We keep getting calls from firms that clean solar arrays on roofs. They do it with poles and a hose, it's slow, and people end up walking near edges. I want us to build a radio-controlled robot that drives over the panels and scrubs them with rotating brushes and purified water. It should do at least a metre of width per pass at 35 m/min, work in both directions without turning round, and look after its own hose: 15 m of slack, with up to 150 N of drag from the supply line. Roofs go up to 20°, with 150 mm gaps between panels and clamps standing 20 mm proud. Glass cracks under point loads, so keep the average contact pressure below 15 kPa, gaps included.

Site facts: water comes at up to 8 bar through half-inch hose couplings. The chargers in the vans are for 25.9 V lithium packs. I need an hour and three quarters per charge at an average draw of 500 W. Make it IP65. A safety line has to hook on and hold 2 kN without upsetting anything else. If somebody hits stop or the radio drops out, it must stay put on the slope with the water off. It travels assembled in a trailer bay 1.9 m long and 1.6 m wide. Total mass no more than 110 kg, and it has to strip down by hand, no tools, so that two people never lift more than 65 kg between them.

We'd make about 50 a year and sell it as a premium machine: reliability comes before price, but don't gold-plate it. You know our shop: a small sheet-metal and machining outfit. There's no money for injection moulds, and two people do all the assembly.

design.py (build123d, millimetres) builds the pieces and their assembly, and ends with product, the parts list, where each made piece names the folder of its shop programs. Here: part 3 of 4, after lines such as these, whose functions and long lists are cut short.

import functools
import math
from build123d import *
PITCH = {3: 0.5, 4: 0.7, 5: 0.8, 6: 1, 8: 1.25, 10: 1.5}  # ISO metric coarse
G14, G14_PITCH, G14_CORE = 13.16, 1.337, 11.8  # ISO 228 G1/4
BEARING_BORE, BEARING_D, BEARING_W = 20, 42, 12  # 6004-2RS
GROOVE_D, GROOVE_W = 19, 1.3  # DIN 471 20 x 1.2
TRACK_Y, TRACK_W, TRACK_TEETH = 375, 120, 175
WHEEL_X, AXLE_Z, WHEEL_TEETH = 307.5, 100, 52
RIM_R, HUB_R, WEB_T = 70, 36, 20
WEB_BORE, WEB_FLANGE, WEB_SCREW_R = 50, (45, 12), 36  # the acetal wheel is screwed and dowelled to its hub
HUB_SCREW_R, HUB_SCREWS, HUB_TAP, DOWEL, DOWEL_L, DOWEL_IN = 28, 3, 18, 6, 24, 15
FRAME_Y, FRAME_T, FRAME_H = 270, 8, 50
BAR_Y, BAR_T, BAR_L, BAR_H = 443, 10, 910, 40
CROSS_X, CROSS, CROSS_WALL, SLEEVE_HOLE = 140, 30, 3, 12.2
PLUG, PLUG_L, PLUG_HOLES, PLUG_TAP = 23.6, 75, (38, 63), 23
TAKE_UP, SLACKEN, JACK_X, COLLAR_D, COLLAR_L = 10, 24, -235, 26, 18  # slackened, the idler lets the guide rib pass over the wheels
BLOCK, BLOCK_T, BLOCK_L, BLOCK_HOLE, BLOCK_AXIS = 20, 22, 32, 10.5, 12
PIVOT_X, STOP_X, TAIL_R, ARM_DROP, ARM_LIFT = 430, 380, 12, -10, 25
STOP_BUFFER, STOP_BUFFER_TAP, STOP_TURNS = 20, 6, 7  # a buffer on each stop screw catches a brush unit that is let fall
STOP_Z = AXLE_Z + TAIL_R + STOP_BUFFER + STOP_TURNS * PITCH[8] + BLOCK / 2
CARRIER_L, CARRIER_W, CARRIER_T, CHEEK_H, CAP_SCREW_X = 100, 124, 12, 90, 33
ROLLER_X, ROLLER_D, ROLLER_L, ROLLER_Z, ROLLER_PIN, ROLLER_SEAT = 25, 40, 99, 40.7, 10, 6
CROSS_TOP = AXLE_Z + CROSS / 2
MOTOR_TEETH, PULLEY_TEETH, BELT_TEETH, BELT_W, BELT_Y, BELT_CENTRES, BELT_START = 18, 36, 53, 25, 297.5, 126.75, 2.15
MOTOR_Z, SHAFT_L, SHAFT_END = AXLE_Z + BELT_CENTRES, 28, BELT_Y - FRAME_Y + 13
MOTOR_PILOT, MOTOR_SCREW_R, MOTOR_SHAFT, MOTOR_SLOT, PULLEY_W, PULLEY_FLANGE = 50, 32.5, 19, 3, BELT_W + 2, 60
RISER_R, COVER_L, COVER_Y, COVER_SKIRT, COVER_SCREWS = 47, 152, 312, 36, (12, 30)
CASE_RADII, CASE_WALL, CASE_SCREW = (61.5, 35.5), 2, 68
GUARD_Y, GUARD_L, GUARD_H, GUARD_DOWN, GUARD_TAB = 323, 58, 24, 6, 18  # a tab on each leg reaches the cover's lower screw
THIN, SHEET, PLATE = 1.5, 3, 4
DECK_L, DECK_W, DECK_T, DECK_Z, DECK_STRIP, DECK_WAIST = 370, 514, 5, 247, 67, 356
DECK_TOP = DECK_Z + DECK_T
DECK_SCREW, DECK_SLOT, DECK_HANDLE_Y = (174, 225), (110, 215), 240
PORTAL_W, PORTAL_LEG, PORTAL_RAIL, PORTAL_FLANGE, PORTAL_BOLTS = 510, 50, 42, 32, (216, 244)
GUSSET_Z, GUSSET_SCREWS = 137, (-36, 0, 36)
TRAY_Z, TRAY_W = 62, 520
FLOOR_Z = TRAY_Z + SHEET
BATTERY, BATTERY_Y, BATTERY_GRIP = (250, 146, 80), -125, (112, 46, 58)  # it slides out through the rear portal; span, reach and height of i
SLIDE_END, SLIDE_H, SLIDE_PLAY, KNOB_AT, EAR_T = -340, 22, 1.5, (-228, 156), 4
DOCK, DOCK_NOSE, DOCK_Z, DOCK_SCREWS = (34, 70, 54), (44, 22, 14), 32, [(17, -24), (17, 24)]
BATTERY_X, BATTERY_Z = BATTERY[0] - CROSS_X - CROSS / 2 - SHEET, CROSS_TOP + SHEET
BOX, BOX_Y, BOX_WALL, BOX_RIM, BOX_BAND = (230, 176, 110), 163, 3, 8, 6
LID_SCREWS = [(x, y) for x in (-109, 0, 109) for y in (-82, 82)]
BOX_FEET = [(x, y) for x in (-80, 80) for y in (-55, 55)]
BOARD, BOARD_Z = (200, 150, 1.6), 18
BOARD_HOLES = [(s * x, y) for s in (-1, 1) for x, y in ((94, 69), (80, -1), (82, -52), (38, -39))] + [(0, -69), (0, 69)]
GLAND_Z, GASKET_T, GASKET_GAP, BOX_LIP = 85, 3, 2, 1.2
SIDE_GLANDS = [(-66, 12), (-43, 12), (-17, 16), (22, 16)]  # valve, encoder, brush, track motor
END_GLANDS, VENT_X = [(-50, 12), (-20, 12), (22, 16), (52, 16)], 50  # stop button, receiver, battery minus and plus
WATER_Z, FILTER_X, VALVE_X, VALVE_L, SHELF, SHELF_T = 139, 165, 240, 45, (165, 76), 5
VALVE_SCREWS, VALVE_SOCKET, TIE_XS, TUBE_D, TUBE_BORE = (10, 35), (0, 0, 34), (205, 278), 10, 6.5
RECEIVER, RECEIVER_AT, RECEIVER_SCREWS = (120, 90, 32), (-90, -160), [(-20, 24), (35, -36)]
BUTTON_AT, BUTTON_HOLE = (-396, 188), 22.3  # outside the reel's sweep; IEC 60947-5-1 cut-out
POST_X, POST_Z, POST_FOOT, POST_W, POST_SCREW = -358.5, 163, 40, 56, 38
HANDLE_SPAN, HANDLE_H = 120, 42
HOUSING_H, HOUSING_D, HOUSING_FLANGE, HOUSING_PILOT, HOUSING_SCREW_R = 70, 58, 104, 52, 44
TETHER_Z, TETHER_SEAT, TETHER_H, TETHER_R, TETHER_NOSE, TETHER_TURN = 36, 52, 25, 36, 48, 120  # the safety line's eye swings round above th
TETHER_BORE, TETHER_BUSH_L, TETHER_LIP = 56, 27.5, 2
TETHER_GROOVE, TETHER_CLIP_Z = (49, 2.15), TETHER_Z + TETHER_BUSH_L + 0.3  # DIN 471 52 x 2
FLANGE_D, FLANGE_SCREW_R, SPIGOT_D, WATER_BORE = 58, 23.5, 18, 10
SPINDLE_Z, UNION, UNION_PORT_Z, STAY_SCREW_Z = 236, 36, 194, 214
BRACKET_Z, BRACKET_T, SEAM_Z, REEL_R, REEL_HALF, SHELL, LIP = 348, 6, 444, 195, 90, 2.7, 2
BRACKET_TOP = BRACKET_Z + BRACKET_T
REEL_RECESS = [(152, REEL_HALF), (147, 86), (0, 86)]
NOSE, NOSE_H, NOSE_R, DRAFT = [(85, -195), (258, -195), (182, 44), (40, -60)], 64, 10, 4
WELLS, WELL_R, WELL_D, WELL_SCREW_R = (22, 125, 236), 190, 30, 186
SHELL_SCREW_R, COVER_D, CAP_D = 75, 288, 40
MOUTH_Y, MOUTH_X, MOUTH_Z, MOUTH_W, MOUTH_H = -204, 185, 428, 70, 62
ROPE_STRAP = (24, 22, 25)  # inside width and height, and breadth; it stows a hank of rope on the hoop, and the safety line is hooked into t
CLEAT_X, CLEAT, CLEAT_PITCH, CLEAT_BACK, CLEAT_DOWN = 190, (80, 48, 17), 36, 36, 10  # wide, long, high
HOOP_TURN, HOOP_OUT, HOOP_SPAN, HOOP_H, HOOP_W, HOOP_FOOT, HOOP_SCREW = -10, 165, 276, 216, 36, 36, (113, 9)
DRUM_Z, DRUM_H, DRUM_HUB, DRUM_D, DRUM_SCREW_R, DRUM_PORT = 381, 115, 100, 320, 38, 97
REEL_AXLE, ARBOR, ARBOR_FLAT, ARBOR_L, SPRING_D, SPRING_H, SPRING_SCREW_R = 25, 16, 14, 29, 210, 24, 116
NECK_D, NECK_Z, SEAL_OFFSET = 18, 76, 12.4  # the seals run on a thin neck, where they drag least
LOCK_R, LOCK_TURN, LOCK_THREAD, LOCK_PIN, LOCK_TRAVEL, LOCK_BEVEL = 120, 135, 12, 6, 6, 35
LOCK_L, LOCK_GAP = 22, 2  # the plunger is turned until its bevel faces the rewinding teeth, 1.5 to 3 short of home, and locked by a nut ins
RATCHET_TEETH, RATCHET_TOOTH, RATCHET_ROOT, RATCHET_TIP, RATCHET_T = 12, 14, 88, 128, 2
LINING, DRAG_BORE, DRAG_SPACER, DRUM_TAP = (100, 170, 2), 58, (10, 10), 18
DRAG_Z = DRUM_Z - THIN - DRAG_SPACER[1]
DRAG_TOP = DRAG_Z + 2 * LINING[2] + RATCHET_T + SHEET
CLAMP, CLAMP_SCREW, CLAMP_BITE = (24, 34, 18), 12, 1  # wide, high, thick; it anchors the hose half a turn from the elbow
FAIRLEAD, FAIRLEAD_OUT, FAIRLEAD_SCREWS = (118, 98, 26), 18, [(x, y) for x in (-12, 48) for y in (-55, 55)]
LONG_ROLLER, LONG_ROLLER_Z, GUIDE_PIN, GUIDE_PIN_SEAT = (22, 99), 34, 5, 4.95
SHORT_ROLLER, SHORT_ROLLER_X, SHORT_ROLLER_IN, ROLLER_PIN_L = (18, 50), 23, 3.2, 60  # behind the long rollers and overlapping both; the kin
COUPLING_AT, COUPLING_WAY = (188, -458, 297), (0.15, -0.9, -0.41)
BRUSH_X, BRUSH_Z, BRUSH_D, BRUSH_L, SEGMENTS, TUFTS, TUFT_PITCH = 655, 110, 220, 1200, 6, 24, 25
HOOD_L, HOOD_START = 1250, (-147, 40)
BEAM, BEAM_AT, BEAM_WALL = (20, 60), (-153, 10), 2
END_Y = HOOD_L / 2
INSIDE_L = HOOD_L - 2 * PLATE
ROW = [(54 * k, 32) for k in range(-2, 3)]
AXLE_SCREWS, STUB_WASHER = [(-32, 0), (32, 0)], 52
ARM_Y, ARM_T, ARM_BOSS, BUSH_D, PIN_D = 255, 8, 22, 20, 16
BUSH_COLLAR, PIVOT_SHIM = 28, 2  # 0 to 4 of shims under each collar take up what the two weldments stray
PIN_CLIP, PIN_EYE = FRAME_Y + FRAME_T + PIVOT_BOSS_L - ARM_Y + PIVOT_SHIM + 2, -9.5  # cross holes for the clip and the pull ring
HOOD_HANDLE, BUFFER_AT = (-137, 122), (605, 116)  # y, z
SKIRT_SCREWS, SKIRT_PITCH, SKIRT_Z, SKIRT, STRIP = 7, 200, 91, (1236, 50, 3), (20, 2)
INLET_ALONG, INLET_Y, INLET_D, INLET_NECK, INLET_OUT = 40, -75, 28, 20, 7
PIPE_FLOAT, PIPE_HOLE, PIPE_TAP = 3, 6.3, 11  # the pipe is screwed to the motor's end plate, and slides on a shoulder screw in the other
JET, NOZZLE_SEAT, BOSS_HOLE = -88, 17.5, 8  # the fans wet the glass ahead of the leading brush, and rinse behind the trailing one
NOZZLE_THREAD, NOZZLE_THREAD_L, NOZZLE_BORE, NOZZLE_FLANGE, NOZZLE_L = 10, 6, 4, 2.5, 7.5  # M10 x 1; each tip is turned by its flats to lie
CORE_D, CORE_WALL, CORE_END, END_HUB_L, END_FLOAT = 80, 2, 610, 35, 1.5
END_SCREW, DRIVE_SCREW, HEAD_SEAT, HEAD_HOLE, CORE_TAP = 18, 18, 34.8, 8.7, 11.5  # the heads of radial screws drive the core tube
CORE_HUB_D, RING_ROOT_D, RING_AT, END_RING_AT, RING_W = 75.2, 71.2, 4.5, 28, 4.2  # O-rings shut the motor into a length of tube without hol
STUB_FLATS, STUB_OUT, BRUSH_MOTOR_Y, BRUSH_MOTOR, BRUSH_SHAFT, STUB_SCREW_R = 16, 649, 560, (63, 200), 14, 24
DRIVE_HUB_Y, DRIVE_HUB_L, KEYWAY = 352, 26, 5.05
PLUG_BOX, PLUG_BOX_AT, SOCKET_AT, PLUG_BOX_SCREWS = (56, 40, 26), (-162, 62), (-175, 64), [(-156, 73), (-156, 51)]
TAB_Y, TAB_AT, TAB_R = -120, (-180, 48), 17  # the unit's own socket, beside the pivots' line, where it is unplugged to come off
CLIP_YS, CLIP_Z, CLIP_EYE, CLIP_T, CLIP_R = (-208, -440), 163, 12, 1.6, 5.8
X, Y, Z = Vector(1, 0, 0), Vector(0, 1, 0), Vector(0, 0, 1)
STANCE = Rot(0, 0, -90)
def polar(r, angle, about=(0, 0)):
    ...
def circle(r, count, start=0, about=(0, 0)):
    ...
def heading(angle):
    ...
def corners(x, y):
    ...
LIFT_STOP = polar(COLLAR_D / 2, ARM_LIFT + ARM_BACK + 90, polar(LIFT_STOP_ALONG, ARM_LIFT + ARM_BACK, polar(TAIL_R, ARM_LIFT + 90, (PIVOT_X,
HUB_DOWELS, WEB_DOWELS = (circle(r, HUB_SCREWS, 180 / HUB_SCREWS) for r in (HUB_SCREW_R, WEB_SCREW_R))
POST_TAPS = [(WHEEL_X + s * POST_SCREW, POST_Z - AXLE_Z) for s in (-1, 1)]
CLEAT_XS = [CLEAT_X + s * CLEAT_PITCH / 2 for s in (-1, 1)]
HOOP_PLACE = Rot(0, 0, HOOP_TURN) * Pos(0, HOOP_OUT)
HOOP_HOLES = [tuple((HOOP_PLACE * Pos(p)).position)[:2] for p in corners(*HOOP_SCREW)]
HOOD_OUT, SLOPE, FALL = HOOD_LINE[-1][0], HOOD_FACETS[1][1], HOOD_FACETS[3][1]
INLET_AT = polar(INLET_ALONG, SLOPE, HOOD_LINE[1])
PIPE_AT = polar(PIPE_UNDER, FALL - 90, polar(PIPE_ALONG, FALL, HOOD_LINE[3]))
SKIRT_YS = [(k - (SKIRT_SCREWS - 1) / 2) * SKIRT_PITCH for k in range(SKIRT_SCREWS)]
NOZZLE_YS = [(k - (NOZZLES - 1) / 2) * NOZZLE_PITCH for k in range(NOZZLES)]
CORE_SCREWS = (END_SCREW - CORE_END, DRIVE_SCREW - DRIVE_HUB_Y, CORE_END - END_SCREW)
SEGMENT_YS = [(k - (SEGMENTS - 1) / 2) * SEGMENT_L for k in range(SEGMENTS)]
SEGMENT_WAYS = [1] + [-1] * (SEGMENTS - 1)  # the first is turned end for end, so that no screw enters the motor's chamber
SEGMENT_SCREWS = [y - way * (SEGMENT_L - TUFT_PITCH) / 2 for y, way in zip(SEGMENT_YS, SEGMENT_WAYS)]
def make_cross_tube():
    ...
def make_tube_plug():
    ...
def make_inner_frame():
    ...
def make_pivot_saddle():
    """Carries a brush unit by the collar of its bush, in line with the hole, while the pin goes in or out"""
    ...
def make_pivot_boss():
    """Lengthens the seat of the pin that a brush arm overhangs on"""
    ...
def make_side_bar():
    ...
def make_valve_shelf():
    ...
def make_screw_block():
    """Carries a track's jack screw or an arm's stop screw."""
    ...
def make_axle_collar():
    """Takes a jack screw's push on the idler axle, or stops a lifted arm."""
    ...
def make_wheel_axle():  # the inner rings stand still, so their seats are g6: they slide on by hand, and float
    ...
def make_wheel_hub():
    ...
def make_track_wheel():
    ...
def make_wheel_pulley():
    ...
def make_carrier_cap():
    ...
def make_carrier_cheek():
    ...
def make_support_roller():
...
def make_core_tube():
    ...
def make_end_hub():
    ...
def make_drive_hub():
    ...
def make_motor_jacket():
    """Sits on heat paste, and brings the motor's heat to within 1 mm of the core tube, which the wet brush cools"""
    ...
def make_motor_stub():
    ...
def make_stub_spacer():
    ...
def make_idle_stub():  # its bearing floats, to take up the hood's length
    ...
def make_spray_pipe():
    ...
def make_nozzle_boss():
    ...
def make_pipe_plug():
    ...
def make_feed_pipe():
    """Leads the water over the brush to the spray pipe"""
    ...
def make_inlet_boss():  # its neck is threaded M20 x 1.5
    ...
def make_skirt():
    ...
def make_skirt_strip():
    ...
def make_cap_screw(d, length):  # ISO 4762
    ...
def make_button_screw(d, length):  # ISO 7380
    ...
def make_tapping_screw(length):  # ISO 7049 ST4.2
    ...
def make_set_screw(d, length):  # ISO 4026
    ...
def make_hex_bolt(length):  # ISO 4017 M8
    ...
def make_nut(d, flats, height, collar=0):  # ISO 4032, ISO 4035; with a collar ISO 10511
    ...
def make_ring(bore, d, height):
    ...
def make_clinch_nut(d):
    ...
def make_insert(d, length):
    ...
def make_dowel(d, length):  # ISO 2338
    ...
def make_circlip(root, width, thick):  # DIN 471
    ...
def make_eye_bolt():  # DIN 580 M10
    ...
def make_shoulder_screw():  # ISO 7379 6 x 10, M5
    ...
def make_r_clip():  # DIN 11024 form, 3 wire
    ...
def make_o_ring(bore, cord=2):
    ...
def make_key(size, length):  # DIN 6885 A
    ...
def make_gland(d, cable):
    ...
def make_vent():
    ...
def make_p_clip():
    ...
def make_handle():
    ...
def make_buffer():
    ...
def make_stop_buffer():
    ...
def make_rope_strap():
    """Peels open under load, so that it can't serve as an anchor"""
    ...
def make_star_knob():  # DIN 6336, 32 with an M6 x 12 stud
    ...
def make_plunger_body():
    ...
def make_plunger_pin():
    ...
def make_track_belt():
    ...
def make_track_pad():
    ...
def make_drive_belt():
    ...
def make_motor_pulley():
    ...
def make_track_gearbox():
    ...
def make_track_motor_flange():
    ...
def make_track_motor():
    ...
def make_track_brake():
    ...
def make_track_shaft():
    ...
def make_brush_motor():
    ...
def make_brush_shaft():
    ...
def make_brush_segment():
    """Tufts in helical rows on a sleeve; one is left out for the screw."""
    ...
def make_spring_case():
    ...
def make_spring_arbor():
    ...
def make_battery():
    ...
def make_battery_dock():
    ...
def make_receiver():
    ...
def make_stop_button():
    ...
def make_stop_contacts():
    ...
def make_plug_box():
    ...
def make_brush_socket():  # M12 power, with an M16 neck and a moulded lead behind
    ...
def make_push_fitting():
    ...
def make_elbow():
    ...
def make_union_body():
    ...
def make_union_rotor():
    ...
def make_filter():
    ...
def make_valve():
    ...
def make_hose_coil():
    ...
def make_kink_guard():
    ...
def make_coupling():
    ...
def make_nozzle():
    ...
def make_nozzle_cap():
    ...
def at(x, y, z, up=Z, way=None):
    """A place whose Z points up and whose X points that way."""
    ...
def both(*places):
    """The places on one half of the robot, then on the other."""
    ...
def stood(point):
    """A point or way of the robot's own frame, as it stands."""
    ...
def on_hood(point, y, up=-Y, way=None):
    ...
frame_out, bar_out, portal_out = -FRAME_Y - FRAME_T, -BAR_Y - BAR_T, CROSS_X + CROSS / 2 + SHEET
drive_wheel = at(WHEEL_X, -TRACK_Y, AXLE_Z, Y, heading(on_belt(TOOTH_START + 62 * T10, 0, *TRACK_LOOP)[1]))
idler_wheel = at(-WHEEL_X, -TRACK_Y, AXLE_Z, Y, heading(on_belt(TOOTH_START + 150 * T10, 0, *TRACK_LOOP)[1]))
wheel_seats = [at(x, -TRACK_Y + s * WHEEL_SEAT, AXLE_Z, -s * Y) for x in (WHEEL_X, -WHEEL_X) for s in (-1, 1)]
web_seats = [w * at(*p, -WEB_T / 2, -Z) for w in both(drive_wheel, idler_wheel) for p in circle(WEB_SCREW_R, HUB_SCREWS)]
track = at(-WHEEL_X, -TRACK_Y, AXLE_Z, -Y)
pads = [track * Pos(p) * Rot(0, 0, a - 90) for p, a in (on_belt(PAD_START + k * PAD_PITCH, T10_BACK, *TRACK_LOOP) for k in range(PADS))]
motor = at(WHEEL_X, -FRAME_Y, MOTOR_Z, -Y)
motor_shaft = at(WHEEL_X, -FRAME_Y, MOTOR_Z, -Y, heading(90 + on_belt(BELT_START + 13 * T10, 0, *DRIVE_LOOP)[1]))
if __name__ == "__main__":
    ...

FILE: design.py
    motor_pulley = motor_shaft * Pos(0, 0, BELT_Y - FRAME_Y)
    carriers = [Pos(x, -TRACK_Y, CROSS_TOP) for x in (CROSS_X, -CROSS_X)]
    rollers = [c * at(x, 0, ROLLER_Z - CROSS_TOP, Y) for c in carriers for x in (ROLLER_X, -ROLLER_X)]
    cheek_seats = both(*[c * Pos(*p, CARRIER_T) for c in carriers for p in corners(CAP_SCREW_X, (CARRIER_W - CARRIER_T) / 2)])
    cap_seats = both(*[c * Pos(0, TRACK_Y - BAR_Y + y, CARRIER_T) for c in carriers for y in PLUG_HOLES])
    tie_seats = both(*[c * at(0, s * CARRIER_W / 2, ROLLER_Z - CROSS_TOP, s * Y) for c in carriers for s in (-1, 1)])
    sides = ((bar_out, -Y), (-FRAME_Y, Y))
    collars = [at(-WHEEL_X, y, AXLE_Z, up) for y, up in sides]
    blocks = [at(JACK_X, y, AXLE_Z, up, Z) for y, up in sides] + [at(STOP_X, s * FRAME_Y, STOP_Z, -s * Y) for s in (-1, 1)]
    jacks = [at(JACK_X + BLOCK / 2, y + up.Y * BLOCK_AXIS, AXLE_Z, X, Z) for y, up in sides]
    stops, tails = ([at(STOP_X, s * (FRAME_Y - BLOCK_AXIS), z) for s in (-1, 1)] for z in (STOP_Z + BLOCK / 2, AXLE_Z + TAIL_R))
    lift_stops = both(*[at(LIFT_STOP[0], s * FRAME_Y, AXLE_Z + LIFT_STOP[1], -s * Y) for s in (-1, 1)])
    pins = both(*[at(PIVOT_X, s * (ARM_Y - PIVOT_SHIM - 0.2), AXLE_Z, s * Y, -Z) for s in (-1, 1)])
    portals = both(Pos(CROSS_X + CROSS / 2, 0, AXLE_Z))
    portal_bolts = [at(portal_out, s * y, AXLE_Z, X) for s in (-1, 1) for y in PORTAL_BOLTS]
    gusset_seats = both(*[at(x, frame_out, GUSSET_Z, -Y) for x in GUSSET_SCREWS])
    tether = Pos(0, 0, DECK_TOP + TETHER_Z + TETHER_BUSH_L - TETHER_LIP - TETHER_H) * Rot(0, 0, TETHER_TURN)
    tether_eye = tether * at(TETHER_NOSE, 0, TETHER_H / 2, X, Z)
    box, battery = Pos(0, BOX_Y, FLOOR_Z), Pos(BATTERY_X, BATTERY_Y, BATTERY_Z)
    side_glands = [[box * at(s * BOX[0] / 2, y, GLAND_Z, s * X) for s in (1, -1)] for y, d in SIDE_GLANDS]
    end_glands = [box * at(x, -BOX[1] / 2, GLAND_Z, -Y) for x, d in END_GLANDS]
    vent = box * at(VENT_X, BOX[1] / 2, GLAND_Z, Y)
    valve = Pos(VALVE_X, 0, WATER_Z)
    tube_fittings = [at(UNION / 2, 0, UNION_PORT_Z, X), at(FILTER_X, 0, WATER_Z, -X), at(VALVE_X + VALVE_L, 0, WATER_Z, X)]

    swivel_seats = [Pos(0, 0, DECK_TOP - 3), Pos(0, 0, DECK_TOP + HOUSING_H - BEARING_W)]
    drum_top, cover_z = DRUM_Z + DRUM_H + THIN, SEAM_Z + REEL_RECESS[-1][1]
    drum_elbow = at(DRUM_HUB / 2 - 2, 0, DRUM_Z + DRUM_PORT, X, -Y)
    clamp, lock = at(0, 0, DRUM_Z + DRUM_PORT, Z, -X), Rot(0, 0, LOCK_TURN) * at(LOCK_R, 0, BRACKET_Z - LOCK_GAP, -Z, Y)
    ratchet = Pos(0, 0, DRAG_Z + LINING[2]) * Rot(0, 0, LOCK_TURN + math.degrees(math.asin((RATCHET_TOOTH + LOCK_PIN) / 2 / LOCK_R)))
    cleat_seats = [Pos(x, MOUTH_Y + CLEAT_BACK, SEAM_Z + NOSE_H) for x in CLEAT_XS]
    mouth, hoop = at(MOUTH_X, MOUTH_Y, MOUTH_Z, -Y), Pos(0, 0, BRACKET_TOP) * HOOP_PLACE
    long_rollers = [mouth * at(0, s * LONG_ROLLER_Z, FAIRLEAD_OUT, X) for s in (1, -1)]
    short_rollers = [mouth * at(s * SHORT_ROLLER_X, 0, -SHORT_ROLLER_IN, Y) for s in (1, -1)]
    coupling = Location(Plane(COUPLING_AT, z_dir=COUPLING_WAY))
    brush = at(BRUSH_X, 0, BRUSH_Z, Y)
    brush_seats = [brush * at(0, 0, s * CORE_END, -s * Z) for s in (-1, 1)]
    brush_motor = brush * Pos(0, 0, BRUSH_MOTOR[1] - BRUSH_MOTOR_Y) * Rot(0, 0, 90)
    drive_hub = brush * Pos(0, 0, -DRIVE_HUB_Y) * Rot(0, 0, 90)
    jacket = brush_motor * Pos(0, 0, -BRUSH_MOTOR[1] / 2)
    pipe, boss = on_hood(PIPE_AT, 0, Z), on_hood(INLET_AT, INLET_Y, heading(SLOPE + 90), heading(SLOPE))
    jets = both(*[pipe * at(0, y, 0, heading(JET), heading(JET + 90)) for y in NOZZLE_YS])
    pipe_ends = [pipe * at(0, -INSIDE_L / 2, 0, Y), pipe * at(0, INSIDE_L / 2 - PIPE_FLOAT, 0, -Y)]
    inlet = boss * Pos(0, 0, INLET_OUT) * Rot(0, 0, 135)
    wall_x, beam_x, plate_y = BRUSH_X + HOOD_OUT, BRUSH_X + BEAM_AT[0] - BEAM[0] / 2, END_Y + PLATE
    clips = [at(BRUSH_X + HOOD_START[0], y, CLIP_Z, -X, Z) for y in CLIP_YS]
    brush_socket = on_hood(TAB_AT, TAB_Y, Y)
    handles = both(at(wall_x, *HOOD_HANDLE, X)) + both(Pos(0, -DECK_HANDLE_Y, DECK_TOP))

    def copies(piece, places):
        return [place * piece for place in places]

    m5_clinch, m8_nut = make_clinch_nut(5), make_nut(8, 13, 6.8)
    m4_lock_nut, m5_lock_nut, m6_lock_nut = make_nut(4, 7, 3.2, 5), make_nut(5, 8, 4.7, 6.2), make_nut(6, 10, 5.2, 7)
    bearing_seats = both(*wheel_seats) + both(*brush_seats) + swivel_seats
    assembly = Compound(children=[
        *copies(make_inner_frame(), both(at(0, -FRAME_Y, AXLE_Z, -Y))),  # Inner frame
        *copies(make_cross_tube(), both(Pos(CROSS_X, 0, AXLE_Z))),  # Cross tube
        *copies(make_valve_shelf(), both(Pos(CROSS_X - CROSS / 2, 0, CROSS_TOP))),  # Valve shelf
        *copies(make_pivot_saddle(), both(*[at(PIVOT_X, s * (FRAME_Y - PLATE / 2), AXLE_Z, -Y) for s in (-1, 1)])),  # Pivot saddle
        *copies(make_pivot_boss(), both(*[at(PIVOT_X, s * (FRAME_Y + FRAME_T), AXLE_Z, s * Y) for s in (-1, 1)])),  # Pivot boss
        Pos(0, BATTERY_Y, CROSS_TOP) * make_battery_slide(),  # Battery slide-1
        *copies(make_tube_plug(), both(*[at(x, -BAR_Y, CROSS_TOP - CROSS_WALL, Z, Y) for x in (CROSS_X, -CROSS_X)])),  # Tube plug
        *copies(make_side_bar(), both(at(0, -BAR_Y, AXLE_Z, -Y))),  # Side bar
        *copies(make_button_screw(8, 30), both(*[at(x, bar_out, AXLE_Z, -Y) for x in (CROSS_X, -CROSS_X, WHEEL_X)], at(WHEEL_X, -FRAME_Y, AXLE_Z, Y))),  # Frame screw
        *copies(make_screw_block(), both(*blocks)),  # Screw block
        *copies(make_button_screw(5, 30), both(*[b * Pos(x, 0, BLOCK_T) for b in blocks for x in (-BLOCK_HOLE, BLOCK_HOLE)])),  # Block screw
        *copies(make_axle_collar(), both(*collars)),  # Axle collar
        *copies(make_button_screw(8, 45), both(*[c * Pos(0, 0, COLLAR_L) for c in collars])),  # Idler screw
        *copies(make_hex_bolt(90), both(*[j * Pos(0, 0, 90 + COLLAR_D / 2 - WHEEL_X - JACK_X - BLOCK / 2) for j in jacks])),  # Jack screw
        *copies(m8_nut, both(*jacks)),  # Jack nut
        *copies(make_hex_bolt(45), both(*[t * Pos(0, 0, 45 + STOP_BUFFER - STOP_BUFFER_TAP) for t in tails])),  # Stop screw
        *copies(make_stop_buffer(), both(*tails)),  # Stop buffer
        *copies(m8_nut, both(*stops)),  # Stop nut
        *copies(make_axle_collar(), lift_stops),  # Lift stop
        *copies(make_button_screw(8, 40), [s * Pos(0, 0, COLLAR_L) for s in lift_stops]),  # Lift stop screw
        *copies(make_nut(8, 13, 6.8, 9.2), [s * at(0, 0, -FRAME_T, -Z) for s in lift_stops]),  # Lift stop nut
        *copies(make_carrier_cap(), both(*carriers)),  # Carrier cap
        *copies(make_carrier_cheek(), both(*[c * at(0, s * (CARRIER_W / 2 - CARRIER_T), 0, -s * Y, s * X) for c in carriers for s in (-1, 1)])),  # Carrier cheek
        *copies(make_support_roller(), both(*rollers)),  # Support roller
        *copies(make_roller_axle(), both(*rollers)),  # Roller axle
        *copies(make_ring(5.3, 10, 1), cheek_seats),  # Cheek washer
        *copies(make_button_screw(5, 25), [s * Pos(0, 0, 1) for s in cheek_seats]),  # Cheek screw
        *copies(make_ring(6.4, 18, 1.6), cap_seats + tie_seats + web_seats),  # Large washer
        *copies(make_button_screw(6, 30), [s * Pos(0, 0, 1.6) for s in cap_seats]),  # Carrier screw
        *copies(make_cap_screw(6, 140), [s * Pos(0, 0, 1.6) for s in tie_seats[::2]]),  # Tie screw
        *copies(m6_lock_nut, [s * Pos(0, 0, 1.6) for s in tie_seats[1::2]]),  # Tie nut
        *copies(make_wheel_axle(), both(*[at(x, -BAR_Y, AXLE_Z, Y) for x in (WHEEL_X, -WHEEL_X)])),  # Wheel axle
        *copies(make_track_wheel(), both(drive_wheel, idler_wheel)),  # Track wheel
        *copies(make_wheel_hub(), both(drive_wheel, idler_wheel)),  # Wheel hub
        *copies(make_button_screw(6, 35), [s * Pos(0, 0, 1.6) for s in web_seats]),  # Wheel screw
        *copies(make_dowel(DOWEL, DOWEL_L), [w * Pos(*p, WEB_T / 2 + WEB_FLANGE[1] - DOWEL_L) for w in both(drive_wheel, idler_wheel) for p in WEB_DOWELS]),  # Wheel dowel
        *copies(make_ring(BEARING_BORE, 27, BEARING_W), bearing_seats),  # Bearing inner ring
        *copies(make_ring(27.4, BEARING_D, BEARING_W), bearing_seats),  # Bearing outer ring
        *copies(make_circlip(GROOVE_D, 2.4, 1.2), [s * Pos(0, 0, -1.25) for s in both(*wheel_seats) + swivel_seats[:1]]),  # Circlip
        *copies(make_wheel_pulley(), both(drive_wheel * Pos(0, 0, TRACK_W / 2))),  # Wheel pulley
        *copies(make_cap_screw(5, 25), both(*[drive_wheel * Pos(*p, TRACK_W / 2 + 10) for p in circle(HUB_SCREW_R, HUB_SCREWS)])),  # Pulley screw
        *copies(make_dowel(DOWEL, DOWEL_L), both(*[drive_wheel * Pos(*p, TRACK_W / 2 - DOWEL_IN) for p in HUB_DOWELS])),  # Pulley dowel
        *copies(make_track_belt(), both(track)),  # Track belt
        *copies(make_track_pad(), both(*pads)),  # Track pad
        *copies(make_track_gearbox(), both(motor)),  # Track gearbox
        *copies(make_track_motor_flange(), both(motor)),  # Track motor flange
        *copies(make_track_motor(), both(motor)),  # Track motor
        *copies(make_track_brake(), both(motor)),  # Track brake and encoder
        *copies(make_track_shaft(), both(motor_shaft)),  # Track motor shaft
        *copies(make_button_screw(6, 20), both(*[motor * Pos(*p, FRAME_T) for p in circle(MOTOR_SCREW_R, 4, 45)])),  # Motor screw
        *copies(make_key(6, 25), both(motor_shaft * Pos(MOTOR_SHAFT / 2 - 3.5, 0, SHAFT_END - SHAFT_L / 2))),  # Pulley key
        *copies(make_motor_pulley(), both(motor_pulley)),  # Motor pulley
        *copies(make_pulley_flange(), both(motor_pulley * Pos(0, 0, PULLEY_W / 2))),  # Pulley flange
        *copies(make_button_screw(6, 16), both(motor_pulley * Pos(0, 0, PULLEY_W / 2 + THIN))),  # Shaft screw
        *copies(make_drive_belt(), both(at(WHEEL_X, -BELT_Y, AXLE_Z, -Y, Z))),  # Drive belt
        *copies(make_belt_case(), both(at(WHEEL_X, frame_out, AXLE_Z, -Y, Z))),  # Belt case
        *copies(make_tapping_screw(22), both(*[at(WHEEL_X + s * CASE_SCREW, -FRAME_Y, AXLE_Z, Y) for s in (-1, 1)])),  # Case screw
        *copies(make_motor_cover(), both(at(WHEEL_X, -COVER_Y, MOTOR_Z, -Y))),  # Motor cover
        *copies(make_belt_guard(), both(Pos(WHEEL_X, -GUARD_Y, MOTOR_Z - GUARD_DOWN))),  # Belt guard
        *copies(make_button_screw(4, 10), both(*[at(WHEEL_X + s * (RISER_R + 2 * THIN), -FRAME_Y - FRAME_T / 2, MOTOR_Z - d, s * X) for s in (1, -1) for d in COVER_SCREWS])),  # Cover screw
        *copies(make_ring(6.4, 12, CROSS), both(*[b * at(0, 0, -SHEET, -Z) for b in portal_bolts])),  # Crush sleeve
        Pos(0, 0, TRAY_Z) * make_tray(),  # Tray-1
        portals[0] * make_portal(),  # Portal-1
        portals[1] * make_rear_portal(),  # Rear portal-1
        *copies(make_button_screw(6, 45), both(*[b * at(0, 0, -CROSS - 2 * SHEET, -Z) for b in portal_bolts])),  # Portal screw
        *copies(m6_lock_nut, both(*portal_bolts)),  # Portal nut
        battery * make_battery(),  # Battery-1
        battery * make_battery_dock(),  # Battery dock-1
        *copies(make_button_screw(5, 12), [battery * at(*p, -SHEET, -Z) for p in DOCK_SCREWS]),  # Dock screw
        at(SHEET - portal_out, *KNOB_AT, X) * make_clinch_nut(6),  # Knob nut-1
        at(-portal_out - EAR_T, *KNOB_AT, -X) * make_star_knob(),  # Battery knob-1
        box * make_control_box(),  # Control box-1
        *copies(make_insert(4, 8), [box * Pos(*p, BOX[2]) for p in LID_SCREWS] + [box * at(*p, 0, -Z) for p in BOX_FEET]),  # Box insert
        *copies(make_insert(3, 6), [box * Pos(*p, BOARD_Z) for p in BOARD_HOLES]),  # Board insert
        box * Pos(0, 0, BOARD_Z) * make_controller_board(),  # Controller board-1
        *copies(make_cap_screw(3, 8), [box * Pos(*p, BOARD_Z + BOARD[2]) for p in BOARD_HOLES]),  # Board screw
        *copies(make_gland(12, 5.5), side_glands[0] + end_glands[:1]),  # Small gland
        *copies(make_gland(12, 6.1), side_glands[1] + end_glands[1:2]),  # Encoder gland
        *copies(make_gland(16, 6.9), side_glands[2]),  # Brush gland
        *copies(make_gland(16, 8.8), side_glands[3]),  # Motor gland
        *copies(make_gland(16, 7.6), end_glands[2:]),  # Battery gland
        vent * make_vent(),  # Vent-1
        *copies(make_nut(12, 17, 4), [g * at(0, 0, -BOX_WALL, -Z) for g in side_glands[0] + side_glands[1] + end_glands[:2] + [vent]]),  # Small gland nut
        *copies(make_nut(16, 20, 4), [g * at(0, 0, -BOX_WALL, -Z) for g in side_glands[2] + side_glands[3] + end_glands[2:]]),  # Large gland nut
        box * Pos(0, 0, BOX[2]) * make_box_gasket(),  # Box gasket-1
        box * Pos(0, 0, BOX[2] + GASKET_GAP) * make_box_lid(),  # Box lid-1
        *copies(make_button_screw(4, 12), [box * Pos(*p, BOX[2] + GASKET_GAP + SHEET) for p in LID_SCREWS]),  # Lid screw
        *copies(make_button_screw(4, 10), [box * at(*p, -SHEET, -Z) for p in BOX_FEET]),  # Box screw
        *copies(make_valve(), both(valve)),  # Water valve
        *copies(make_button_screw(4, 12), both(*[at(VALVE_X + x, 0, CROSS_TOP, -Z) for x in VALVE_SCREWS])),  # Valve screw
        *copies(make_filter(), both(at(FILTER_X, 0, WATER_Z, X))),  # Water filter
        *copies(make_push_fitting(), both(*tube_fittings)),  # Tube fitting
        Pos(0, 0, DECK_Z) * make_deck(),  # Deck-1
        *copies(make_clinch_nut(6), both(*[at(DECK_SCREW[0], s * DECK_SCREW[1], DECK_Z - SHEET, -Z) for s in (-1, 1)])),  # Deck nut
        *copies(make_button_screw(6, 12), [Pos(*p, DECK_TOP) for p in corners(*DECK_SCREW)]),  # Deck screw
        *copies(make_deck_gusset(), both(Pos(0, -FRAME_Y, DECK_Z))),  # Deck gusset
        *copies(make_clinch_nut(6), [s * at(0, 0, -FRAME_T - SHEET, -Z) for s in gusset_seats]),  # Gusset nut
        *copies(make_button_screw(6, 16), gusset_seats),  # Gusset screw
        *copies(make_handle(), handles),  # Handle
        *copies(make_button_screw(6, 16), [h * at(s * HANDLE_SPAN / 2, 0, -t - SHEET, -Z) for h, t in zip(handles, (THIN, THIN, DECK_T, DECK_T)) for s in (-1, 1)]),  # Handle screw
        Pos(*RECEIVER_AT, DECK_TOP) * make_receiver(),  # Radio receiver-1
        *copies(make_button_screw(4, 12), [Pos(RECEIVER_AT) * at(*p, DECK_Z, -Z) for p in RECEIVER_SCREWS]),  # Receiver screw
        Pos() * make_button_post(),  # Button post-1
        *copies(make_button_screw(5, 10), [at(-x, FRAME_Y - PLATE, POST_Z, -Y) for x, z in POST_TAPS]),  # Post screw
        Pos(*BUTTON_AT, DECK_TOP) * make_stop_button(),  # Stop button-1
        Pos(*BUTTON_AT, DECK_TOP - PLATE) * make_stop_contacts(),  # Stop contacts-1
        Pos(0, 0, DECK_TOP) * make_swivel_housing(),  # Swivel housing-1
        *copies(make_button_screw(6, 16), [at(x, y, DECK_Z - THIN * (y < 0), -Z) for x, y in circle(HOUSING_SCREW_R, 4, 45)]),  # Housing screw
        Pos(0, 0, DECK_TOP + TETHER_Z) * make_tether_bush(),  # Tether bush-1
        tether * make_tether_collar(),  # Tether collar-1
        tether_eye * make_eye_bolt(),  # Tether eye-1
        Pos(0, 0, DECK_TOP + TETHER_CLIP_Z) * make_circlip(TETHER_GROOVE[0], 5, 2),  # Tether circlip-1
        Pos(0, 0, SPINDLE_Z) * make_swivel_spindle(),  # Swivel spindle-1
        Pos(0, 0, DECK_TOP + (HOUSING_H - 3) / 2) * make_bearing_spacer(),  # Bearing spacer-1
        Pos(0, 0, SPINDLE_Z) * make_union_rotor(),  # Union rotor-1
        Pos(0, 0, SPINDLE_Z - 12) * make_union_body(),  # Union body-1
        Pos(0, 0, DECK_Z) * make_union_stay(),  # Union stay-1
        *copies(make_button_screw(4, 10), [at(x, -UNION / 2 - THIN, STAY_SCREW_Z, -Y) for x in (-10, 10)]),  # Stay screw
        Pos(0, 0, BRACKET_Z) * make_reel_bracket(),  # Reel bracket-1
        hoop * make_reel_hoop(),  # Reel hoop-1
        hoop * Pos(0, 0, HOOP_H + 1 + ROPE_STRAP[1] / 2) * make_rope_strap(),  # Rope strap-1
        *copies(m5_clinch, [Pos(*p, BRACKET_TOP + PLATE) for p in HOOP_HOLES]),  # Hoop nut
        *copies(make_button_screw(5, 12), [at(*p, BRACKET_Z, -Z) for p in HOOP_HOLES]),  # Hoop screw
        Pos(0, 0, BRACKET_TOP + 7.4) * make_o_ring(14.8),  # Spigot seal-1
        Pos(0, 0, BRACKET_TOP) * make_reel_axle(),  # Reel axle-1
        *copies(make_cap_screw(5, 20), [Pos(*p, BRACKET_TOP + 8) for p in circle(FLANGE_SCREW_R, 4, 45)]),  # Flange screw
        *copies(make_o_ring(14.5), [Pos(0, 0, DRUM_Z + DRUM_PORT + s * SEAL_OFFSET) for s in (-1, 1)]),  # Drum seal
        Pos(0, 0, DRUM_Z) * make_drum_hub(),  # Drum hub-1
        *copies(make_drum_flange(), [Pos(0, 0, DRUM_Z - THIN), Pos(0, 0, drum_top - THIN)]),  # Drum flange
        *copies(make_button_screw(5, 12), [Pos(*p, drum_top) for p in circle(DRUM_SCREW_R, 4, 45)]),  # Drum screw
        *copies(make_ring(5.3, *DRAG_SPACER), [Pos(*p, DRAG_Z) for p in circle(DRUM_SCREW_R, 4, 45)]),  # Drag spacer
        *copies(make_drag_spring(), [Pos(*p, DRAG_TOP) for p in circle(DRUM_SCREW_R, 4)]),  # Drag spring
        Pos(0, 0, DRAG_TOP - SHEET) * make_pressure_plate(),  # Pressure plate-1
        *copies(make_ring(*LINING), [Pos(0, 0, DRAG_Z), Pos(0, 0, DRAG_Z + LINING[2] + RATCHET_T)]),  # Drag lining
        ratchet * make_ratchet_disc(),  # Ratchet disc-1
        Pos(0, 0, DRAG_Z) * make_drag_ring(),  # Drag ring-1
        Pos(0, 0, DRAG_Z - SHEET) * make_drag_plate(),  # Drag plate-1
        *copies(make_button_screw(5, 30), [at(*p, DRAG_Z - SHEET, -Z) for p in circle(DRUM_SCREW_R, 4, 45)]),  # Drag screw
        drum_elbow * make_elbow(),  # Drum elbow-1
        clamp * make_hose_clamp(),  # Hose clamp-1
        *copies(make_button_screw(5, 30), [clamp * at(DRUM_HUB / 2 + CLAMP[2], 0, s * CLAMP_SCREW, X) for s in (-1, 1)]),  # Clamp screw
        lock * make_plunger_body(),  # Drum lock-1
        lock * make_plunger_pin(),  # Lock pin-1
        Pos(*polar(LOCK_R, LOCK_TURN), BRACKET_TOP) * make_nut(LOCK_THREAD, 18, 6),  # Plunger nut-1
        Pos(0, 0, DRUM_Z) * make_hose_coil(),  # Wound hose-1
        Pos(0, 0, drum_top) * make_spring_case(),  # Rewind cassette-1
        Pos(0, 0, drum_top) * make_spring_arbor(),  # Cassette arbor-1
        *copies(m5_clinch, [at(*p, drum_top - THIN, -Z) for p in circle(SPRING_SCREW_R, 3, 30)]),  # Cassette nut
        *copies(make_button_screw(5, 8), [Pos(*p, drum_top + 4) for p in circle(SPRING_SCREW_R, 3, 30)]),  # Cassette screw
        at(0, 0, SEAM_Z, -Z, -X) * make_lower_shell(),  # Lower shell-1
        Pos(0, 0, SEAM_Z) * make_upper_shell(),  # Upper shell-1
        *copies(make_button_screw(5, 16), [Pos(*p, BRACKET_TOP + SHELL) for p in circle(SHELL_SCREW_R, 3, 90)]),  # Shell screw
        *copies(m5_lock_nut, [at(*p, BRACKET_Z, -Z) for p in circle(SHELL_SCREW_R, 3, 90)]),  # Shell nut
        *copies(make_button_screw(4, 12), [Pos(*polar(WELL_SCREW_R, a), SEAM_Z + SHELL) for a in WELLS]),  # Seam screw
        *copies(m4_lock_nut, [at(*polar(WELL_SCREW_R, a), SEAM_Z - SHELL, -Z) for a in WELLS]),  # Seam nut
        Pos(CLEAT_X, MOUTH_Y, SEAM_Z + NOSE_H) * make_nose_cleat(),  # Nose cleat-1
        *copies(make_cap_screw(5, 12), [s * Pos(0, 0, THIN) for s in cleat_seats]),  # Nose screw
        *copies(m5_lock_nut, [s * at(0, 0, -SHELL, -Z) for s in cleat_seats]),  # Nose nut
        *copies(make_button_screw(4, 8), [at(x, MOUTH_Y - THIN, SEAM_Z + NOSE_H - CLEAT_DOWN, -Y) for x in CLEAT_XS]),  # Cleat screw
        Pos(0, 0, cover_z) * make_reel_cover(),  # Reel cover-1
        Pos(0, 0, cover_z + SHEET) * make_reel_cap(),  # Reel cap-1
        Pos(0, 0, cover_z + SHEET + 5) * make_button_screw(6, 25),  # Cap screw-1
        mouth * make_fairlead(),  # Fairlead-1
        *copies(make_button_screw(4, 10), [mouth * Pos(*p, PLATE) for p in FAIRLEAD_SCREWS]),  # Fairlead screw
        *copies(make_long_roller(), long_rollers[:1]),  # Top roller
        *copies(make_long_roller(), long_rollers[1:]),  # Bottom roller
        *copies(make_short_roller(), short_rollers),  # Side roller
        *copies(make_dowel(DOWEL, ROLLER_PIN_L), [r * Pos(0, 0, -ROLLER_PIN_L / 2) for r in short_rollers]),  # Roller pin
        *copies(make_guide_axle(), [r * Pos(0, 0, -FAIRLEAD[0] / 2) for r in long_rollers]),  # Guide axle
        coupling * make_kink_guard(),  # Kink guard-1
        coupling * make_coupling(),  # Hose coupling-1
        *copies(make_hood(), both(Pos(BRUSH_X, 0, BRUSH_Z))),  # Hood
        *copies(make_handle_doubler(), [h * at(0, 0, -THIN, -Z) for h in handles[:2]]),  # Handle doubler
        *copies(make_end_plate(), both(on_hood((0, 0), PLATE - END_Y), on_hood((0, 0), END_Y))),  # End plate
        *copies(make_brush_beam(), both(on_hood(BEAM_AT, 0, Z))),  # Brush beam
        *copies(make_arm_bracket(), both(*[Pos(beam_x, s * (ARM_Y + ARM_T / 2), AXLE_Z - 6) for s in (-1, 1)])),  # Arm bracket
        *copies(make_brush_arm(), both(at(PIVOT_X, -ARM_Y, AXLE_Z, -Y), at(PIVOT_X, ARM_Y + ARM_T, AXLE_Z, -Y))),  # Brush arm
        *copies(make_pivot_bush(), both(*[at(PIVOT_X, s * ARM_Y, AXLE_Z, s * Y) for s in (-1, 1)])),  # Pivot bush
        *copies(make_ring(BUSH_D + 0.2, BUSH_COLLAR, PIVOT_SHIM), both(*[at(PIVOT_X, s * (ARM_Y + ARM_T), AXLE_Z, s * Y) for s in (-1, 1)])),  # Pivot shim
        *copies(make_pivot_pin(), pins),  # Pivot pin
        *copies(make_ring(21, 25, 2.8), [p * Pos(11.2, 0, PIN_EYE - 1.4) for p in pins]),  # Pull ring
        *copies(make_r_clip(), [p * Pos(0, 0, PIN_CLIP) for p in pins]),  # Pin clip
        *copies(m5_clinch, both(*[on_hood(p, s * (END_Y - PLATE), -s * Y) for s in (-1, 1) for p in ROW])),  # Row nut
        *copies(make_motor_plate(), both(on_hood((0, 0), -END_Y))),  # Motor plate
        *copies(make_bearing_plate(), both(on_hood((0, 0), plate_y))),  # Bearing plate
        *copies(make_torque_plate(), both(on_hood((0, 0), -plate_y))),  # Torque plate
        *copies(make_oval_flange(), both(on_hood((0, 0), plate_y + PLATE))),  # Oval flange

        *copies(m5_clinch, both(*[on_hood(p, s * END_Y, -s * Y) for s in (-1, 1) for p in AXLE_SCREWS])),  # Plate nut
        *copies(make_button_screw(5, 12), both(*[on_hood(p, s * (plate_y + PLATE), s * Y) for s in (-1, 1) for p in AXLE_SCREWS])),  # Plate screw
        *copies(make_button_screw(5, 12), both(*[on_hood(p, s * plate_y, s * Y) for s, row in ((-1, (ROW[0], ROW[-1])), (1, ROW)) for p in row])),  # Row screw
        *copies(make_button_screw(5, 16), both(*[on_hood(p, -plate_y - PLATE) for p in ROW[1:-1]])),  # Torque screw
        *copies(make_motor_stub(), both(brush * Pos(0, 0, -STUB_OUT))),  # Motor stub
        *copies(make_stub_spacer(), both(on_hood((0, 0), -CORE_END))),  # Stub spacer
        *copies(make_stub_washer(), both(on_hood((0, 0), -plate_y - PLATE))),  # Stub washer
        *copies(make_nut(20, 30, 10), both(on_hood((0, 0), -plate_y - 2 * PLATE, -Y, Z))),  # Stub nut
        *copies(make_gland(12, 6.9), both(on_hood((0, 0), -STUB_OUT))),  # Stub gland
        *copies(make_cap_screw(5, 16), both(*[brush * at(*p, -BRUSH_MOTOR_Y - 8, -Z) for p in circle(STUB_SCREW_R, 4, 45)])),  # Stub screw
        *copies(make_brush_motor(), both(brush_motor)),  # Brush motor
        *copies(make_brush_shaft(), both(brush_motor)),  # Brush motor shaft
        *copies(make_motor_jacket(), both(jacket)),  # Motor jacket
        *copies(make_set_screw(5, 5), both(jacket * at(BRUSH_MOTOR[0] / 2 + 5, 0, 0, X))),  # Jacket screw
        *copies(make_key(5, 20), both(drive_hub * Pos(BRUSH_SHAFT / 2 - 3, 0, DRIVE_HUB_L / 2))),  # Hub key
        *copies(make_drive_hub(), both(drive_hub)),  # Drive hub
        *copies(make_ring(5.3, 25, 2), both(drive_hub * Pos(0, 0, DRIVE_HUB_L))),  # Hub washer
        *copies(make_button_screw(5, 12), both(drive_hub * Pos(0, 0, DRIVE_HUB_L + 2))),  # Hub screw
        *copies(make_core_tube(), both(brush)),  # Core tube
        *copies(make_end_hub(), both(*brush_seats)),  # End hub
        *copies(make_o_ring(71, 3), both(*[hub * Pos(0, 0, z + RING_W / 2) for hub, z in zip((*brush_seats, drive_hub), (END_RING_AT, END_RING_AT, RING_AT))])),  # Hub ring
        *copies(make_cap_screw(5, 10), both(*[brush * at(s * HEAD_SEAT, 0, z, s * X) for s in (1, -1) for z in CORE_SCREWS])),  # Core screw
        *copies(make_brush_segment(), both(*[brush * at(0, 0, y, way * Z, way * X) for y, way in zip(SEGMENT_YS, SEGMENT_WAYS)])),  # Brush segment
        *copies(make_tapping_screw(9.5), both(*[brush * at(0, CORE_D / 2 + 4, z, Y) for z in SEGMENT_SCREWS])),  # Segment screw
        *copies(make_idle_stub(), both(on_hood((0, 0), plate_y))),  # Idle stub
        *copies(make_cap_screw(8, 16), both(on_hood((0, 0), plate_y + PLATE, Y))),  # Idle screw
        *copies(make_plug_box(), both(on_hood((0, 0), -plate_y))),  # Plug box
        *copies(make_cap_screw(4, 25), both(*[on_hood(p, 5 - plate_y - PLUG_BOX[2]) for p in PLUG_BOX_SCREWS])),  # Plug box screw
        *copies(make_spray_pipe(), both(pipe)),  # Spray pipe
        *copies(make_pipe_plug(), both(*pipe_ends)),  # Pipe plug
        *copies(make_button_screw(5, 12), both(on_hood(PIPE_AT, -END_Y))),  # Pipe screw
        *copies(make_shoulder_screw(), both(pipe_ends[1] * at(0, 0, 0, -Z))),  # Pipe guide screw
        *copies(make_feed_pipe(), both(on_hood((0, 0), INLET_Y, Z))),  # Feed pipe
        *copies(make_inlet_boss(), both(boss)),  # Inlet boss
        *copies(make_nut(INLET_NECK, 26, 5), both(boss)),  # Inlet nut
        *copies(make_elbow(), both(inlet)),  # Inlet elbow
        *copies(make_nozzle_boss(), jets),  # Nozzle boss
        *copies(make_nozzle(), [j * Pos(0, 0, NOZZLE_SEAT) for j in jets]),  # Nozzle
        *copies(make_nozzle_cap(), [j * Pos(0, 0, NOZZLE_SEAT + NOZZLE_FLANGE) for j in jets]),  # Nozzle cap
        *copies(make_skirt(), both(at(wall_x - THIN - SKIRT[2], 0, SKIRT_Z, X))),  # Skirt
        *copies(make_skirt_strip(), both(at(wall_x - THIN - SKIRT[2] - STRIP[1], 0, SKIRT_Z, X))),  # Skirt strip
        *copies(make_button_screw(4, 16), both(*[at(wall_x, y, SKIRT_Z, X) for y in SKIRT_YS])),  # Skirt screw
        *copies(m4_lock_nut, both(*[at(wall_x - THIN - SKIRT[2] - STRIP[1], y, SKIRT_Z, -X) for y in SKIRT_YS])),  # Skirt nut
        *copies(make_buffer(), both(*[at(wall_x, s * BUFFER_AT[0], BUFFER_AT[1], X) for s in (-1, 1)])),  # Corner buffer
        *copies(make_button_screw(6, 8), both(*[at(wall_x - THIN, s * BUFFER_AT[0], BUFFER_AT[1], -X) for s in (-1, 1)])),  # Buffer screw
        *copies(make_socket_tab(), both(on_hood((0, 0), TAB_Y))),  # Socket tab
        *copies(make_brush_socket(), both(brush_socket)),  # Brush socket
        *copies(make_nut(16, 20, 4), both(brush_socket * at(0, 0, -SHEET, -Z))),  # Socket nut
        *copies(make_p_clip(), both(*clips)),  # Cable clip
        *copies(make_button_screw(4, 10), both(*[c * Pos(CLIP_EYE, 0, CLIP_T) for c in clips])),  # Clip screw
        *copies(m4_lock_nut, both(*[c * at(CLIP_EYE, 0, -THIN, -Z) for c in clips])),  # Clip nut
    ])
    assembly.move(STANCE)

    def named(piece, *numbers):
        return [f"{piece}-{n}" for n in numbers]

    def run(piece, count, first=1):
        return named(piece, *range(first, first + count))

    def made(material, finish, *names):
        return {name: {"folder": name.lower().replace(" ", "_"), "material": material, "finish": finish} for name in names}

    def stainless(size, *names):
        return {name: {"bought": size, "material": "stainless steel 304", "finish": "stainless steel"} for name in names}

    def unit(name, material, finish, grams, *threads, **more):
        return {"bought": name, "material": material, "finish": finish, "grams": grams, **({"threads": list(threads)} if threads else {}), **more}

    def thread(male, d, start, way, length, pitch=None):
        return {"male": male, "d": d, "pitch": pitch or (G14_PITCH if d == G14 else PITCH[d]), "from": list(start), "to": list(Vector(start) + way * length)}

    def put(names, way=None, travel=60, **more):
        return {"put": [names] if isinstance(names, str) else names, **({"from": stood(way), "travel": travel} if way else {}), **more}

    def group(name, *steps):
        return {"group": name, "steps": list(steps)}

    def hinge(name, on, place, axis, **more):
        return {"name": name, "type": "hinge", "on": on, "moves": name, "at": stood(place), "axis": stood(axis), **more}

    DARK, LIGHT, MID = "#4b4f4d paint", "#d5d9d6 paint", "#8b8f8d paint"
    TRACK_MOTOR = "planetary gear motor 81 mm, 24 V 250 W, 19:1, 155 rpm, 12 N m, with spring-applied brake and Hall encoder, M23 and M17 sockets, IP65"
    BRUSH_GEARMOTOR = "tubular planetary gear motor 63 mm, 24 V 150 W, 10:1, 300 rpm, 4 N m, rear flange, IP65"
    UNION_NAME, VALVE_NAME = "rotary union G1/4 for water, two outlets, 10 bar", "solenoid water valve 2/2 G1/4, 24 V 6 W, closed at rest, 10 bar, M8 socket, IP65"
    BUTTON_NAME = "emergency stop button 22 mm, 40 mm head, twist release, 1 NC, sealed contact housing with M12 socket, IP65"
    CASSETTE = "rewind cassette 210 mm for hose reels, 3 N m, 40 turns"
    PLUNGER = "index plunger M12x1.5, bevelled pin 6 guided against turning, travel 6, spring 4 N, with rest position, stainless"
    BEARING = "sealed ball bearing 6004-2RS, 20 x 42 x 12, C3 clearance, stainless, a rubber lip seal on each side, waterproof grease"
    TRACK = "timing belt T10, 120 wide, endless, 1750 long, 175 teeth, 13 mm guide rib, aramid cords, weldable back"
    pieces = {
        **made("aluminium 6061-T6", DARK, "Inner frame", "Pivot boss", "Cross tube", "Valve shelf", "Side bar", "Deck"),
        **made("aluminium 5052-H32", DARK, "Pivot saddle", "Battery slide", "Tray", "Portal", "Rear portal", "Button post", "Deck gusset", "Reel bracket"),
        **made("aluminium 5052-H32", MID, "Reel hoop", "Nose cleat"),
        **made("aluminium 5052-H32", LIGHT, "Hood", "Handle doubler", "End plate", "Arm bracket", "Socket tab", "Motor plate", "Bearing plate", "Belt guard"),
        **made("aluminium 6061-T6", LIGHT, "Brush beam", "Brush arm"),
        **made("aluminium 5052-H32", "white paint", "Motor cover"),
        **made("aluminium 5052-H32", "aluminium", "Box lid", "Drum flange", "Union stay", "Drag plate", "Pressure plate"),
        **made("aluminium 6061-T6", "aluminium", "Tube plug", "Wheel hub", "Wheel pulley", "Core tube", "End hub", "Drive hub", "Motor stub", "Stub spacer", "Bearing spacer", "Skirt strip"),
        **made("aluminium 6061-T6", "black anodised aluminium", "Swivel housing", "Tether collar", "Screw block", "Motor jacket"),
        **made("stainless steel 303", "stainless steel", "Wheel axle", "Axle collar", "Roller axle", "Swivel spindle", "Reel axle", "Pivot pin", "Idle stub", "Guide axle"),
        **made("stainless steel 304", "stainless steel", "Spray pipe", "Pipe plug", "Feed pipe", "Inlet boss", "Nozzle boss", "Pulley flange", "Ratchet disc", "Drag spring", "Stub washer"),
        **made("stainless steel 304", DARK, "Torque plate", "Oval flange"),
        **made("acetal (POM)", "white plastic", "Track wheel", "Carrier cap", "Carrier cheek", "Support roller", "Pivot bush", "Drum hub", "Tether bush", "Drag ring"),
        **made("aluminium 6061-T6", "#6a6d6a paint", "Reel cap"),
        **made("ASA", "#6a6d6a plastic", "Upper shell", "Lower shell", "Reel cover"),
        **made("PA12", "#2c2d2e plastic", "Control box", "Fairlead", "Belt case", "Hose clamp"),
        **made("TPU", "black rubber", "Track pad"), **made("rubber EPDM", "black rubber", "Skirt"), **made("foam", "black foam", "Box gasket"),
        **made("FR4", "green", "Controller board"),
        "Lift stop": {"folder": "axle_collar", "material": "stainless steel 303", "finish": "stainless steel"},
        "Top roller": {"folder": "long_roller", "material": "acetal (POM)", "finish": "white plastic"},
        "Bottom roller": {"folder": "long_roller", "material": "acetal (POM)", "finish": "black plastic"},
        "Side roller": {"folder": "short_roller", "material": "acetal (POM)", "finish": "white plastic"},
        # Screws that go into tapped holes, inserts or clinch nuts have a nylon locking patch.
        **stainless("ISO7380 M8x40", "Lift stop screw"), **stainless("ISO7040 M8", "Lift stop nut"), **stainless("TAPPING 4.2x22", "Case screw"), **stainless("TAPPING 4.2x9.5", "Segment screw"),
        **stainless("ISO7380 M8x30", "Frame screw"), **stainless("ISO7380 M8x45", "Idler screw"), **stainless("ISO4762 M8x16", "Idle screw"),
        **stainless("ISO4017 M8x90", "Jack screw"), **stainless("ISO4017 M8x45", "Stop screw"), **stainless("ISO4032 M8", "Jack nut", "Stop nut"),
        **stainless("ISO7089 M5", "Cheek washer"), **stainless("ISO4762 M6x140", "Tie screw"), **stainless("ISO7380 M6x45", "Portal screw"), **stainless("ISO7380 M6x30", "Carrier screw"),
        **stainless("ISO7380 M6x25", "Cap screw"), **stainless("ISO7380 M6x20", "Motor screw"), **stainless("ISO7380 M6x16", "Shaft screw", "Housing screw", "Handle screw", "Gusset screw"),
        **stainless("ISO7380 M6x12", "Deck screw"), **stainless("ISO7380 M6x8", "Buffer screw"),
        **stainless("ISO7380 M5x30", "Block screw", "Clamp screw", "Drag screw"), **stainless("ISO7380 M5x25", "Cheek screw"), **stainless("ISO7380 M5x16", "Shell screw", "Torque screw"),
        **stainless("ISO7380 M5x12", "Hoop screw", "Drum screw", "Plate screw", "Row screw", "Dock screw", "Hub screw", "Pipe screw"), **stainless("ISO7380 M5x8", "Cassette screw"),
        **stainless("ISO4762 M5x25", "Pulley screw"), **stainless("ISO4762 M5x20", "Flange screw"), **stainless("ISO4762 M5x16", "Stub screw"),
        **stainless("ISO4762 M4x25", "Plug box screw"), **stainless("ISO4762 M3x8", "Board screw"),
        **stainless("ISO7380 M4x12", "Lid screw", "Seam screw", "Valve screw", "Receiver screw"),
        **stainless("ISO7380 M4x10", "Cover screw", "Box screw", "Stay screw", "Fairlead screw", "Clip screw"), **stainless("ISO7380 M4x16", "Skirt screw"),
        **stainless("ISO7040 M6", "Tie nut", "Portal nut"), **stainless("ISO7040 M5", "Shell nut", "Nose nut"), **stainless("ISO10511 M4", "Seam nut", "Skirt nut", "Clip nut"),
        **stainless("ISO4035 M20x1.5", "Stub nut"), **stainless("ISO4035 M12x1.5", "Plunger nut"), **stainless("CLINCH M6", "Deck nut", "Knob nut", "Gusset nut"), **stainless("CLINCH M5", "Hoop nut", "Cassette nut", "Row nut", "Plate nut"),
        **stainless("ISO7380 M5x10", "Post screw"), **stainless("ISO7380 M4x8", "Cleat screw"), **stainless("ISO4762 M5x12", "Nose screw"), **stainless("ISO4762 M5x10", "Core screw"),
        **stainless("ISO4026 M5x5", "Jacket screw"), **stainless("ISO2338 6x60", "Roller pin"), **stainless("ISO2338 6x24", "Pulley dowel", "Wheel dowel"), **stainless("ISO7380 M6x35", "Wheel screw"),
        "Box insert": {"bought": "INSERT M4x8"}, "Board insert": {"bought": "INSERT M3x6"},
        "Bearing inner ring": unit(BEARING, "stainless steel 420", "stainless steel", 22), "Bearing outer ring": unit(BEARING, "stainless steel 420", "stainless steel", 47),
        "Spigot seal": {"bought": "ORING 14.8x2", "material": "rubber EPDM"}, "Drum seal": {"bought": "ORING 14.5x2", "material": "rubber EPDM"},
        "Hub ring": {"bought": "ORING 71x3", "material": "rubber EPDM"},
        "Circlip": unit("shaft circlip DIN 471 20 x 1.2, groove 19 x 1.3", "stainless spring steel 301", "stainless steel", 1.3, flexible=True),
        "Tether circlip": unit("shaft circlip DIN 471 52 x 2, groove 49 x 2.15", "stainless spring steel 301", "stainless steel", 11, flexible=True),
        "Tether eye": unit("eye bolt DIN580 M10, 230 kg, stainless A2", "stainless steel 304", "stainless steel", 93, thread(True, 10, (0, 0, 0), -Z, 17)),
        "Pipe guide screw": unit("shoulder screw 6 x 10, M5, ISO 7379, stainless A2", "stainless steel 304", "stainless steel", 6, thread(True, 5, (0, 0, 0), -Z, 9.5)),
        "Pin clip": unit("R-clip 3 mm, for 10 to 16 mm pin, DIN11024, stainless A2", "stainless spring steel 301", "stainless steel", 6.9, flexible=True),
        "Pull ring": unit("split key ring 25, inside 21, wire 2 x 1.4, 6.5 kg, stainless", "stainless spring steel 301", "stainless steel", 2.8),
        "Rope strap": unit("hook-and-loop strap 25 x 160 x 1, TPU-coated webbing", "TPU", "black rubber", 4.5, flexible=True),
        "Pivot shim": unit("shim ring 20 x 28 x 2, DIN 988, stainless", "stainless steel 304", "stainless steel", 4.7),
        "Pulley key": unit("parallel key DIN6885 A 6 x 6 x 25, stainless", "stainless steel 316", "stainless steel", 6.7),
        "Hub key": unit("parallel key DIN6885 A 5 x 5 x 20, stainless", "stainless steel 316", "stainless steel", 3.7),
        "Hub washer": unit("sealing washer 5.3 x 25, stainless with a bonded EPDM face", "stainless steel 304", "stainless steel", 5),  # it shuts the keyway
        "Large washer": unit("large washer 6.4 x 18 x 1.6, DIN9021, stainless", "stainless steel 304", "stainless steel", 2.8),
        "Crush sleeve": unit("aluminium round spacer M6 x 30, plain, outside 12", "aluminium", "aluminium", 6.6),
        "Drag spacer": unit("aluminium round spacer M5 x 10, plain, outside 10", "aluminium", "aluminium", 1.5),
        "Drag lining": unit("friction lining for torque limiters 170 x 100 x 2, friction 0.35", "phenolic laminate", "#4a4036 plastic", 52),
        "Battery knob": unit("star knob 32, M6x12 stainless stud, DIN 6336", "PA6-GF30", "black plastic", 15, thread(True, 6, (0, 0, 0), -Z, 12)),
        "Drum lock": unit(PLUNGER, "stainless steel 303", "stainless steel", 20, thread(True, LOCK_THREAD, (0, 0, 0), -Z, LOCK_L, 1.5)), "Lock pin": unit(PLUNGER, "stainless steel 303", "black plastic", 16),
        "Inlet nut": unit("thin lock nut M20 x 1.5, stainless", "stainless steel 304", "stainless steel", 11, thread(False, INLET_NECK, (0, 0, 0), Z, 5, 1.5)),
        "Cable clip": unit("P-clip 7 mm, 12 wide, nylon", "PA6", "black plastic", 1.2),
        "Small gland": unit("dome-top cable gland M12 x 1.5 for 3 to 6.5 mm, polyamide, IP68", "PA6", "black plastic", 4, thread(True, 12, (0, 0, 0), -Z, 8, 1.5)),
        "Encoder gland": unit("dome-top cable gland M12 x 1.5 for 4 to 7 mm, polyamide, IP68", "PA6", "black plastic", 4, thread(True, 12, (0, 0, 0), -Z, 8, 1.5)),
        "Stub gland": unit("cable gland M12 x 1.5, cable 4 to 7 mm, stainless, IP68", "stainless steel 304", "stainless steel", 12, thread(True, 12, (0, 0, 0), -Z, 8, 1.5)),
        "Brush gland": unit("dome-top cable gland M16 x 1.5 for 4 to 8 mm, polyamide, IP68", "PA6", "black plastic", 6.5, thread(True, 16, (0, 0, 0), -Z, 8, 1.5)),
        **dict.fromkeys(("Motor gland", "Battery gland"), unit("dome-top cable gland M16 x 1.5 for 5 to 10 mm, polyamide, IP68", "PA6", "black plastic", 6.5, thread(True, 16, (0, 0, 0), -Z, 8, 1.5))),
        "Small gland nut": unit("gland lock nut M12 x 1.5, brass", "brass", "nickel", 4, thread(False, 12, (0, 0, 0), Z, 4, 1.5)),
        **dict.fromkeys(("Large gland nut", "Socket nut"), unit("gland lock nut M16 x 1.5, brass", "brass", "nickel", 5, thread(False, 16, (0, 0, 0), Z, 4, 1.5))),
        "Vent": unit("membrane vent plug M12 x 1.5, IP68", "PA6", "black plastic", 2, thread(True, 12, (0, 0, 0), -Z, 8, 1.5)),
        "Handle": unit("bow handle, 120 centres, M6 brass inserts", "PA6-GF30", "black plastic", 55, *[thread(False, 6, (s * HANDLE_SPAN / 2, 0, 0), Z, 14) for s in (-1, 1)]),
        "Corner buffer": unit("rubber buffer 25 x 15, tapped M6", "rubber NR", "black rubber", 14, thread(False, 6, (0, 0, 0), Z, 8)),
        "Stop buffer": unit("polyurethane buffer 20 x 20, 90 Shore A, bonded between stainless plates, tapped M8, 5 kN", "TPU", "black rubber", 16, thread(False, 8, (0, 0, STOP_BUFFER), -Z, STOP_BUFFER_TAP)),
        "Track belt": unit(TRACK, "TPU", "#dcdad2 plastic", 950, flexible=True),
        "Drive belt": unit("timing belt T10, 25 wide, endless, 530 long, 53 teeth", "TPU", "black rubber", 62, flexible=True),
        "Motor pulley": unit("timing pulley T10, 18 teeth, 25 mm belt, one flange, bore 19, keyway", "aluminium 6061", "aluminium", 142),
        "Track gearbox": unit(TRACK_MOTOR, "steel and aluminium", "aluminium", 1700, *[thread(False, 6, (*p, 0), -Z, 14) for p in circle(MOTOR_SCREW_R, 4, 45)]),
        "Track motor flange": unit(TRACK_MOTOR, "aluminium", DARK, 350), "Track motor": unit(TRACK_MOTOR, "steel and copper", "white paint", 1450),
        "Track brake and encoder": unit(TRACK_MOTOR, "steel and aluminium", "black paint", 480),
        "Track motor shaft": unit(TRACK_MOTOR, "stainless steel 420", "stainless steel", 220, thread(False, 6, (0, 0, SHAFT_END), -Z, 16)),
        "Brush motor": unit(BRUSH_GEARMOTOR, "steel and copper", "black paint", 2300, *[thread(False, 5, (*p, -BRUSH_MOTOR[1]), Z, 10) for p in circle(STUB_SCREW_R, 4, 45)]),
        "Brush motor shaft": unit(BRUSH_GEARMOTOR, "stainless steel 420", "stainless steel", 95, thread(False, 5, (0, 0, BRUSH_MOTOR_Y - BRUSH_MOTOR[1] - DRIVE_HUB_Y + DRIVE_HUB_L), -Z, 16)),
